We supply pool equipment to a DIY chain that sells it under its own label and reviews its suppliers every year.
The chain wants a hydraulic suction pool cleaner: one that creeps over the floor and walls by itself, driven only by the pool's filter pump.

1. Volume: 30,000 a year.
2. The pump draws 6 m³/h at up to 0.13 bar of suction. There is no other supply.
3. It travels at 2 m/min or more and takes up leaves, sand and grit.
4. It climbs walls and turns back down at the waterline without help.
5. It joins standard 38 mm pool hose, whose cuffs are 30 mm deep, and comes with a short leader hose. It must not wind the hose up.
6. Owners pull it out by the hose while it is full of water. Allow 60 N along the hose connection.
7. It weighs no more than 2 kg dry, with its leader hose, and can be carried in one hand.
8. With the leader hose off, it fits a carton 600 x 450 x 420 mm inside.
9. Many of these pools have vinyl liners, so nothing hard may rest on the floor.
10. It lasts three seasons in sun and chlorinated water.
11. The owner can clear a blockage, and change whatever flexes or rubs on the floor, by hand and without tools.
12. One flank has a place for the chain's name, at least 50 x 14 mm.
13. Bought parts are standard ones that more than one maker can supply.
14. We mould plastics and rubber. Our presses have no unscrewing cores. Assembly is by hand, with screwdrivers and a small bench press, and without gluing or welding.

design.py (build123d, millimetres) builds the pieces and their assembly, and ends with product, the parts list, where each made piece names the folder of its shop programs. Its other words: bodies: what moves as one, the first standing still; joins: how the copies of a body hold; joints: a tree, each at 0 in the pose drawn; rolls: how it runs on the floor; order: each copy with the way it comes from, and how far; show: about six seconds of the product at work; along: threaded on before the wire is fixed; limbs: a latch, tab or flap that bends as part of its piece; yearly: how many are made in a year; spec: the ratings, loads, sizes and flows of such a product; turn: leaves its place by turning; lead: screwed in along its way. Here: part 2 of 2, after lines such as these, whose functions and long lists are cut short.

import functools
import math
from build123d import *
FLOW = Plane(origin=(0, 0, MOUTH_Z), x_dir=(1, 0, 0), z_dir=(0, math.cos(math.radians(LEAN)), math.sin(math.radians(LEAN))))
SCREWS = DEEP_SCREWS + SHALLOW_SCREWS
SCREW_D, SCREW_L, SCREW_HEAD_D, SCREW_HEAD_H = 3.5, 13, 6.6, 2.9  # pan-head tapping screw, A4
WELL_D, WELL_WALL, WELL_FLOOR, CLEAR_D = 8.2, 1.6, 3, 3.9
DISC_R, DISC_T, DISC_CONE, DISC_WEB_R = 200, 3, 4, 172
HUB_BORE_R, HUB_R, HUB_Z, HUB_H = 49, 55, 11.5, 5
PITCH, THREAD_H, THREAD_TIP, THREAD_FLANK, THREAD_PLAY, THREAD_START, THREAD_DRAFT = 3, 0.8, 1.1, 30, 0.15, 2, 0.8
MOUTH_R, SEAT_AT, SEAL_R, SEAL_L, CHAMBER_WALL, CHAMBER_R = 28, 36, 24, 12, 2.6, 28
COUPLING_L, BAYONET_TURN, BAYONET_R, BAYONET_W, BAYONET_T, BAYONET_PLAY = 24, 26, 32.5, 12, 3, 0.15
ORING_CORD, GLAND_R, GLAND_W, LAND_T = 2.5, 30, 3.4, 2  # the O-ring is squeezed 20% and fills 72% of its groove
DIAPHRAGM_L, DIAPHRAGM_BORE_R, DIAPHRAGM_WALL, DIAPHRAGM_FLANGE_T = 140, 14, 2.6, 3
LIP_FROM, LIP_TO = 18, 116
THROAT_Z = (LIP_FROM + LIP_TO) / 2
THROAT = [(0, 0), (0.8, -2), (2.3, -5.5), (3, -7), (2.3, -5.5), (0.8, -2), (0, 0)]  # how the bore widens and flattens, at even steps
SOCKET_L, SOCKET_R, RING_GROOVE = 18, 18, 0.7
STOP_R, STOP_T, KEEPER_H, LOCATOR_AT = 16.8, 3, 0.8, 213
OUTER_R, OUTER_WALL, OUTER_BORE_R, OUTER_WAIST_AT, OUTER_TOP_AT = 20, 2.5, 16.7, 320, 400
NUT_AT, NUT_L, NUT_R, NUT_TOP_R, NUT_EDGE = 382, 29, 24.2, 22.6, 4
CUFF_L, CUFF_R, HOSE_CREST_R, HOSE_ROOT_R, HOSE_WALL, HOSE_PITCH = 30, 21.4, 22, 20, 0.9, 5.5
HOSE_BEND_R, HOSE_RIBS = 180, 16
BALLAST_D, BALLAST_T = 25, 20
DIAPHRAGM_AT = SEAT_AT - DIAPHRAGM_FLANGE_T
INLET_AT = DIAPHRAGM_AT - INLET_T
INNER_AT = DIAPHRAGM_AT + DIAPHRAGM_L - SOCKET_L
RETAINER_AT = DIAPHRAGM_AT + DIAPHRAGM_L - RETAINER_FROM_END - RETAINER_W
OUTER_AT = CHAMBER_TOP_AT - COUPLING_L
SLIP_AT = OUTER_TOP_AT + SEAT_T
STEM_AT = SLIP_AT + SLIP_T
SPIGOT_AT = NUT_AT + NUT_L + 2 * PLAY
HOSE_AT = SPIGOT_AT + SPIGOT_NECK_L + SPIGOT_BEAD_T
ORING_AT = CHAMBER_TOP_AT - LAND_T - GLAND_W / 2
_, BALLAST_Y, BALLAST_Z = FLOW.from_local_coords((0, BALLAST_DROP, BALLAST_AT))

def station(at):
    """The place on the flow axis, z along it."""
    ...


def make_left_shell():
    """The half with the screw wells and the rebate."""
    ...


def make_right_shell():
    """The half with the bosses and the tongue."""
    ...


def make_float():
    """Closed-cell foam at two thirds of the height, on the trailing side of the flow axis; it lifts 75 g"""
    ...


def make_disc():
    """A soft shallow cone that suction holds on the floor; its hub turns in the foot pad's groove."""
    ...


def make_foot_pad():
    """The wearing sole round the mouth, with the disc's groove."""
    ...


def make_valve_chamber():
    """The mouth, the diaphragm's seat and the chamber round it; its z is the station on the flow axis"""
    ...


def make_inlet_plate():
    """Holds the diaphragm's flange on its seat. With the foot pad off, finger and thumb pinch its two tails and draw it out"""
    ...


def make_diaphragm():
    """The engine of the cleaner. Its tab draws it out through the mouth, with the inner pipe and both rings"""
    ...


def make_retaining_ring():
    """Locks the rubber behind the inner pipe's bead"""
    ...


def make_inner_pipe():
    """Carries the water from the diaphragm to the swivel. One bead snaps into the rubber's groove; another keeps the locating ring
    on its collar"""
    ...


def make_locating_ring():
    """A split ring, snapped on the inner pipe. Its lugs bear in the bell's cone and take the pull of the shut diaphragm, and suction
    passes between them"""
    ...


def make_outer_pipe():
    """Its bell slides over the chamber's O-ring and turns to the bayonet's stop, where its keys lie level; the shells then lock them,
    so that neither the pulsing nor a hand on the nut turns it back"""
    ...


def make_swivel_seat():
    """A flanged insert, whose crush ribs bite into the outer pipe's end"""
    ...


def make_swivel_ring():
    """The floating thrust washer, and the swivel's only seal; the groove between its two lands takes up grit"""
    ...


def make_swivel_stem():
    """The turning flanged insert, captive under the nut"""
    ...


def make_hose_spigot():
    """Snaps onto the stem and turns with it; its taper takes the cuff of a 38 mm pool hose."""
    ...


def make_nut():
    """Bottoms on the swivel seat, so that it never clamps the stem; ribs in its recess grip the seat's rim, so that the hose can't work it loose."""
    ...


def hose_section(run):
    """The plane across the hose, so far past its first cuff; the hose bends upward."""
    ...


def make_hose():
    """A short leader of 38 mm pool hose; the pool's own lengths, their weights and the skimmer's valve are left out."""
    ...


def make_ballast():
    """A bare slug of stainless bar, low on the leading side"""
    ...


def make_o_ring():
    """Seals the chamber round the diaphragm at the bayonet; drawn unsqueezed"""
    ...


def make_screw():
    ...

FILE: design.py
if __name__ == "__main__":
    screw = make_screw()
    assembly = Compound(children=[
        Location() * make_right_shell(),  # Right shell-1
        Location() * make_left_shell(),  # Left shell-1
        *[Plane((-WELL_FLOOR, y, z), z_dir=(-1, 0, 0)).location * screw for y, z in SCREWS],  # Screw
        Location() * make_float(),  # Float-1
        Plane((BALLAST_T / 2, BALLAST_Y, BALLAST_Z), z_dir=(-1, 0, 0)).location * make_ballast(),  # Ballast-1
        station(0) * make_valve_chamber(),  # Valve chamber-1
        station(ORING_AT) * make_o_ring(),  # O-ring-1
        station(INLET_AT) * make_inlet_plate(),  # Inlet plate-1
        station(DIAPHRAGM_AT) * make_diaphragm(),  # Diaphragm-1
        station(RETAINER_AT) * make_retaining_ring(),  # Retaining ring-1
        station(INNER_AT) * make_inner_pipe(),  # Inner pipe-1
        station(LOCATOR_AT) * make_locating_ring(),  # Locating ring-1
        station(OUTER_AT) * make_outer_pipe(),  # Outer pipe-1
        station(OUTER_TOP_AT) * make_swivel_seat(),  # Swivel seat-1
        station(SLIP_AT) * make_swivel_ring(),  # Swivel ring-1
        station(STEM_AT) * make_swivel_stem(),  # Swivel stem-1
        station(NUT_AT) * make_nut(),  # Nut-1
        station(SPIGOT_AT) * make_hose_spigot(),  # Hose spigot-1
        station(HOSE_AT) * make_hose(),  # Hose-1
        Location() * make_foot_pad(),  # Foot pad-1
        Location() * make_disc(),  # Disc-1
    ])

NAVY, ORANGE, WHITE = "#141845 plastic", "#f9772e plastic", "#ecece6 plastic"
UP, DOWN = list(FLOW.z_dir), list(-FLOW.z_dir)
OUTLET = list((station(HOSE_AT) * hose_section(HOSE_RIBS * HOSE_PITCH + CUFF_L).location).position)

LIP_SIDES, LIP_HALVES = {"upper": -1, "lower": 1}, {"inlet": LIP_FROM, "outlet": LIP_TO}
LIP_STRIPS = {"left": (-14, -8), "middle": (-8, 8), "right": (8, 14)}  # across the throat, between its two folds
BEATS, BEAT_SECONDS, HOP, SWAY = 24, 0.25, 12, 90  # four beats a second, 2.9 m/min


def lip(side, half, strip):
    """A strip of one lip, from its root to the throat; it swings until it meets the other lip."""
    way, root, (left, right) = LIP_SIDES[side], LIP_HALVES[half], LIP_STRIPS[strip]
    (near, far), (low, high) = sorted((way, way * SOCKET_R)), sorted((root, THROAT_Z))
    wide, flat = (DIAPHRAGM_BORE_R + change for change in THROAT[len(THROAT) // 2])
    stroke = flat * math.sqrt(1 - (max(-left, right) / wide) ** 2) - 0.1
    middle = (left + right) / 2
    hinge = FLOW.from_local_coords((middle, way * math.sqrt((DIAPHRAGM_BORE_R + 1) ** 2 - middle ** 2), DIAPHRAGM_AT + root))
    return {"name": f"{side} {half} lip {strip}", "of": "Diaphragm-1", "box": [[left, near, low], [right, far, high]], "at": list(hinge),
            "axis": [way if root < THROAT_Z else -way, 0, 0], "range": [0, round(math.degrees(math.atan(stroke / (high - low))), 1)]}


LIPS = [lip(side, half, strip) for side in LIP_SIDES for half in LIP_HALVES for strip in LIP_STRIPS]


def beat(k):
    """The lips snap together and the cleaner hops; they open, while the disc creeps round and the hose works its swivel."""
    opened, closed = ({limb["name"]: limb["range"][end] for limb in LIPS} for end in (0, 1))
    sway = round(SWAY * math.sin(2 * math.pi * k / BEATS), 1)
    return [{"move": {**closed, "roll": k * HOP}, "seconds": 0.4 * BEAT_SECONDS},
            {"move": {**opened, "disc": k * 180 / BEATS, "swivel": sway}, "seconds": 0.6 * BEAT_SECONDS}]


product = {
    "name": "Hydraulic suction pool cleaner",
    "yearly": 30000,
    "pieces": {
        "Right shell": {"folder": "right_shell", "material": "ASA", "finish": NAVY},
        "Left shell": {"folder": "left_shell", "material": "ASA", "finish": NAVY},
        "Screw": {"bought": f"TAPPING {SCREW_D}x{SCREW_L}", "material": "stainless steel 316", "finish": "stainless steel"},
        "Float": {"folder": "float", "material": "foam", "finish": "white foam"},  # expanded polypropylene
        "Ballast": {"folder": "ballast", "material": "stainless steel 316", "finish": "stainless steel"},
        "Valve chamber": {"folder": "valve_chamber", "material": "ABS", "finish": "grey plastic"},
        "O-ring": {"bought": f"ORING {2 * CHAMBER_R}x{ORING_CORD}", "material": "rubber EPDM", "finish": "black rubber"},
        "Inlet plate": {"folder": "inlet_plate", "material": "acetal (POM)", "finish": WHITE},
        "Diaphragm": {"folder": "diaphragm", "material": "silicone", "finish": "#e8c84a rubber"},  # a tear-resistant grade, 60 Shore A
        "Retaining ring": {"folder": "retaining_ring", "material": "acetal (POM)", "finish": WHITE},
        "Inner pipe": {"folder": "inner_pipe", "material": "PP", "finish": WHITE},
        "Locating ring": {"folder": "locating_ring", "material": "acetal (POM)", "finish": WHITE},
        "Outer pipe": {"folder": "outer_pipe", "material": "PP", "finish": "black plastic"},
        "Swivel seat": {"folder": "swivel_seat", "material": "acetal (POM)", "finish": WHITE},
        "Swivel ring": {"folder": "swivel_ring", "material": "HDPE", "finish": "black plastic"},
        "Swivel stem": {"folder": "swivel_stem", "material": "acetal (POM)", "finish": WHITE},
        "Nut": {"folder": "nut", "material": "PP", "finish": ORANGE},  # a UV-stabilised grade
        "Hose spigot": {"folder": "hose_spigot", "material": "PP", "finish": ORANGE},  # a UV-stabilised grade
        "Hose": {"bought": "pool cleaner leader hose 38 mm, cuffed", "material": "LDPE", "finish": "#f4f4ee plastic", "grams": 40},
        "Foot pad": {"folder": "foot_pad", "material": "TPU", "finish": "#101228 plastic"},  # 90 Shore A
        "Disc": {"folder": "disc", "material": "TPU", "finish": ORANGE},  # 80 Shore A
    },
    "bodies": {"body": ["Right shell-1"], "disc": ["Disc-1"], "swivel": ["Swivel stem-1", "Hose spigot-1", "Hose-1"]},
    "joins": [
        *[[piece, shell, "press"] for piece in ("Ballast-1", "Valve chamber-1") for shell in ("Right shell-1", "Left shell-1")],  # on crush ribs
        ["Inlet plate-1", "Valve chamber-1", "snap"],
        ["Diaphragm-1", "Valve chamber-1", "press"],  # only its sealing ribs press: the inlet plate holds it
        ["Inner pipe-1", "Diaphragm-1", "snap"],
        ["Retaining ring-1", "Diaphragm-1", "press"],
        ["Locating ring-1", "Inner pipe-1", "snap"],
        ["Swivel seat-1", "Outer pipe-1", "press"],  # on crush ribs
        ["Nut-1", "Swivel seat-1", "press"],  # on crush ribs, which only lock the nut: its thread holds it
        ["Foot pad-1", "Valve chamber-1", "snap"],
        ["Hose spigot-1", "Swivel stem-1", "snap"],
        ["Hose-1", "Hose spigot-1", "press"],
    ],
    "joints": [
        {"name": "disc", "type": "hinge", "on": "body", "moves": "disc", "at": [0, 0, HUB_Z], "axis": [0, 0, 1]},
        {"name": "swivel", "type": "hinge", "on": "body", "moves": "swivel", "at": list(station(STEM_AT).position), "axis": UP},
    ],
    # The throat stays open up to 4.5 m3/h; above that its own suction draws the lips together. At 8 kPa they meet, and only two small
    # eyes at the folds stay open, a fifth of the throat. Suction in the chamber and the rubber's own spring then part them again.
    "limbs": LIPS,
    "rolls": {"along": [0, 1, 0], "wheels": []},  # it doesn't roll: each beat slides it a step toward the hose
    "order": [
        {"group": "valve", "steps": [
            {"put": ["Diaphragm-1"]},
            {"put": ["Inner pipe-1"], "from": UP, "travel": 25},
            {"put": ["Retaining ring-1"], "from": UP, "travel": 240},
            {"put": ["Locating ring-1"], "from": UP, "travel": 190}]},
        {"group": "cartridge", "steps": [
            {"put": ["Valve chamber-1"]},
            {"put": ["O-ring-1"], "from": UP, "travel": 15},
            {"put": ["Outer pipe-1"], "from": UP, "travel": 35, "turn": {"at": list(FLOW.origin), "axis": UP, "angle": -BAYONET_TURN}},
            {"put": ["@valve"], "from": DOWN, "travel": 450},
            {"put": ["Inlet plate-1"], "from": DOWN, "travel": 100}]},
        {"group": "union", "steps": [  # snapped together for good under a bench press
            {"put": ["Swivel stem-1"]},
            {"put": ["Nut-1"], "from": UP, "travel": 55},
            {"put": ["Hose spigot-1"], "from": UP, "travel": 25}]},
        {"put": ["Right shell-1"]},
        {"put": ["@cartridge"], "from": [-1, 0, 0], "travel": 80},
        {"put": ["Float-1"], "from": [-1, 0, 0], "travel": 40},
        {"put": ["Ballast-1"], "from": [-1, 0, 0], "travel": 30},
        {"put": ["Left shell-1"], "from": [-1, 0, 0], "travel": 80},
        {"put": [f"Screw-{k + 1}" for k in range(len(SCREWS))], "from": [-1, 0, 0], "travel": 70},
        {"put": ["Swivel seat-1"], "from": UP, "travel": 25},
        {"put": ["Swivel ring-1"], "from": UP, "travel": 10},
        {"put": ["@union"], "from": UP, "travel": 25, "lead": PITCH, "at": list(FLOW.origin)},
        {"put": ["Foot pad-1"], "from": [0, 0, -1], "travel": 20},
        {"put": ["Disc-1"], "from": [0, 0, -1], "travel": 30},
        {"put": ["Hose-1"], "from": UP, "travel": 40},
    ],
    "show": [step for k in range(1, BEATS + 1) for step in beat(k)],
    # Nothing is electric. The pool's filter pump draws 6 m3/h at up to 0.13 bar through the disc's holes, the foot's slots, mouth,
    # diaphragm, inner pipe, swivel and hose; its switch is the only stop.
    "spec": {
        "grams": 1740,
        "size": [2 * DISC_R, None, None],
        "flows": [{"of": "water", "bar": 0.13, "in": [0, 0, HUB_Z], "out": OUTLET, "bore": 12}],  # suction; the beating lips choke it, but never seal it
        "loads": [{"on": "Hose spigot-1", "newtons": 60, "way": UP}],  # lifted out of the pool by its hose, full of water
    },
}
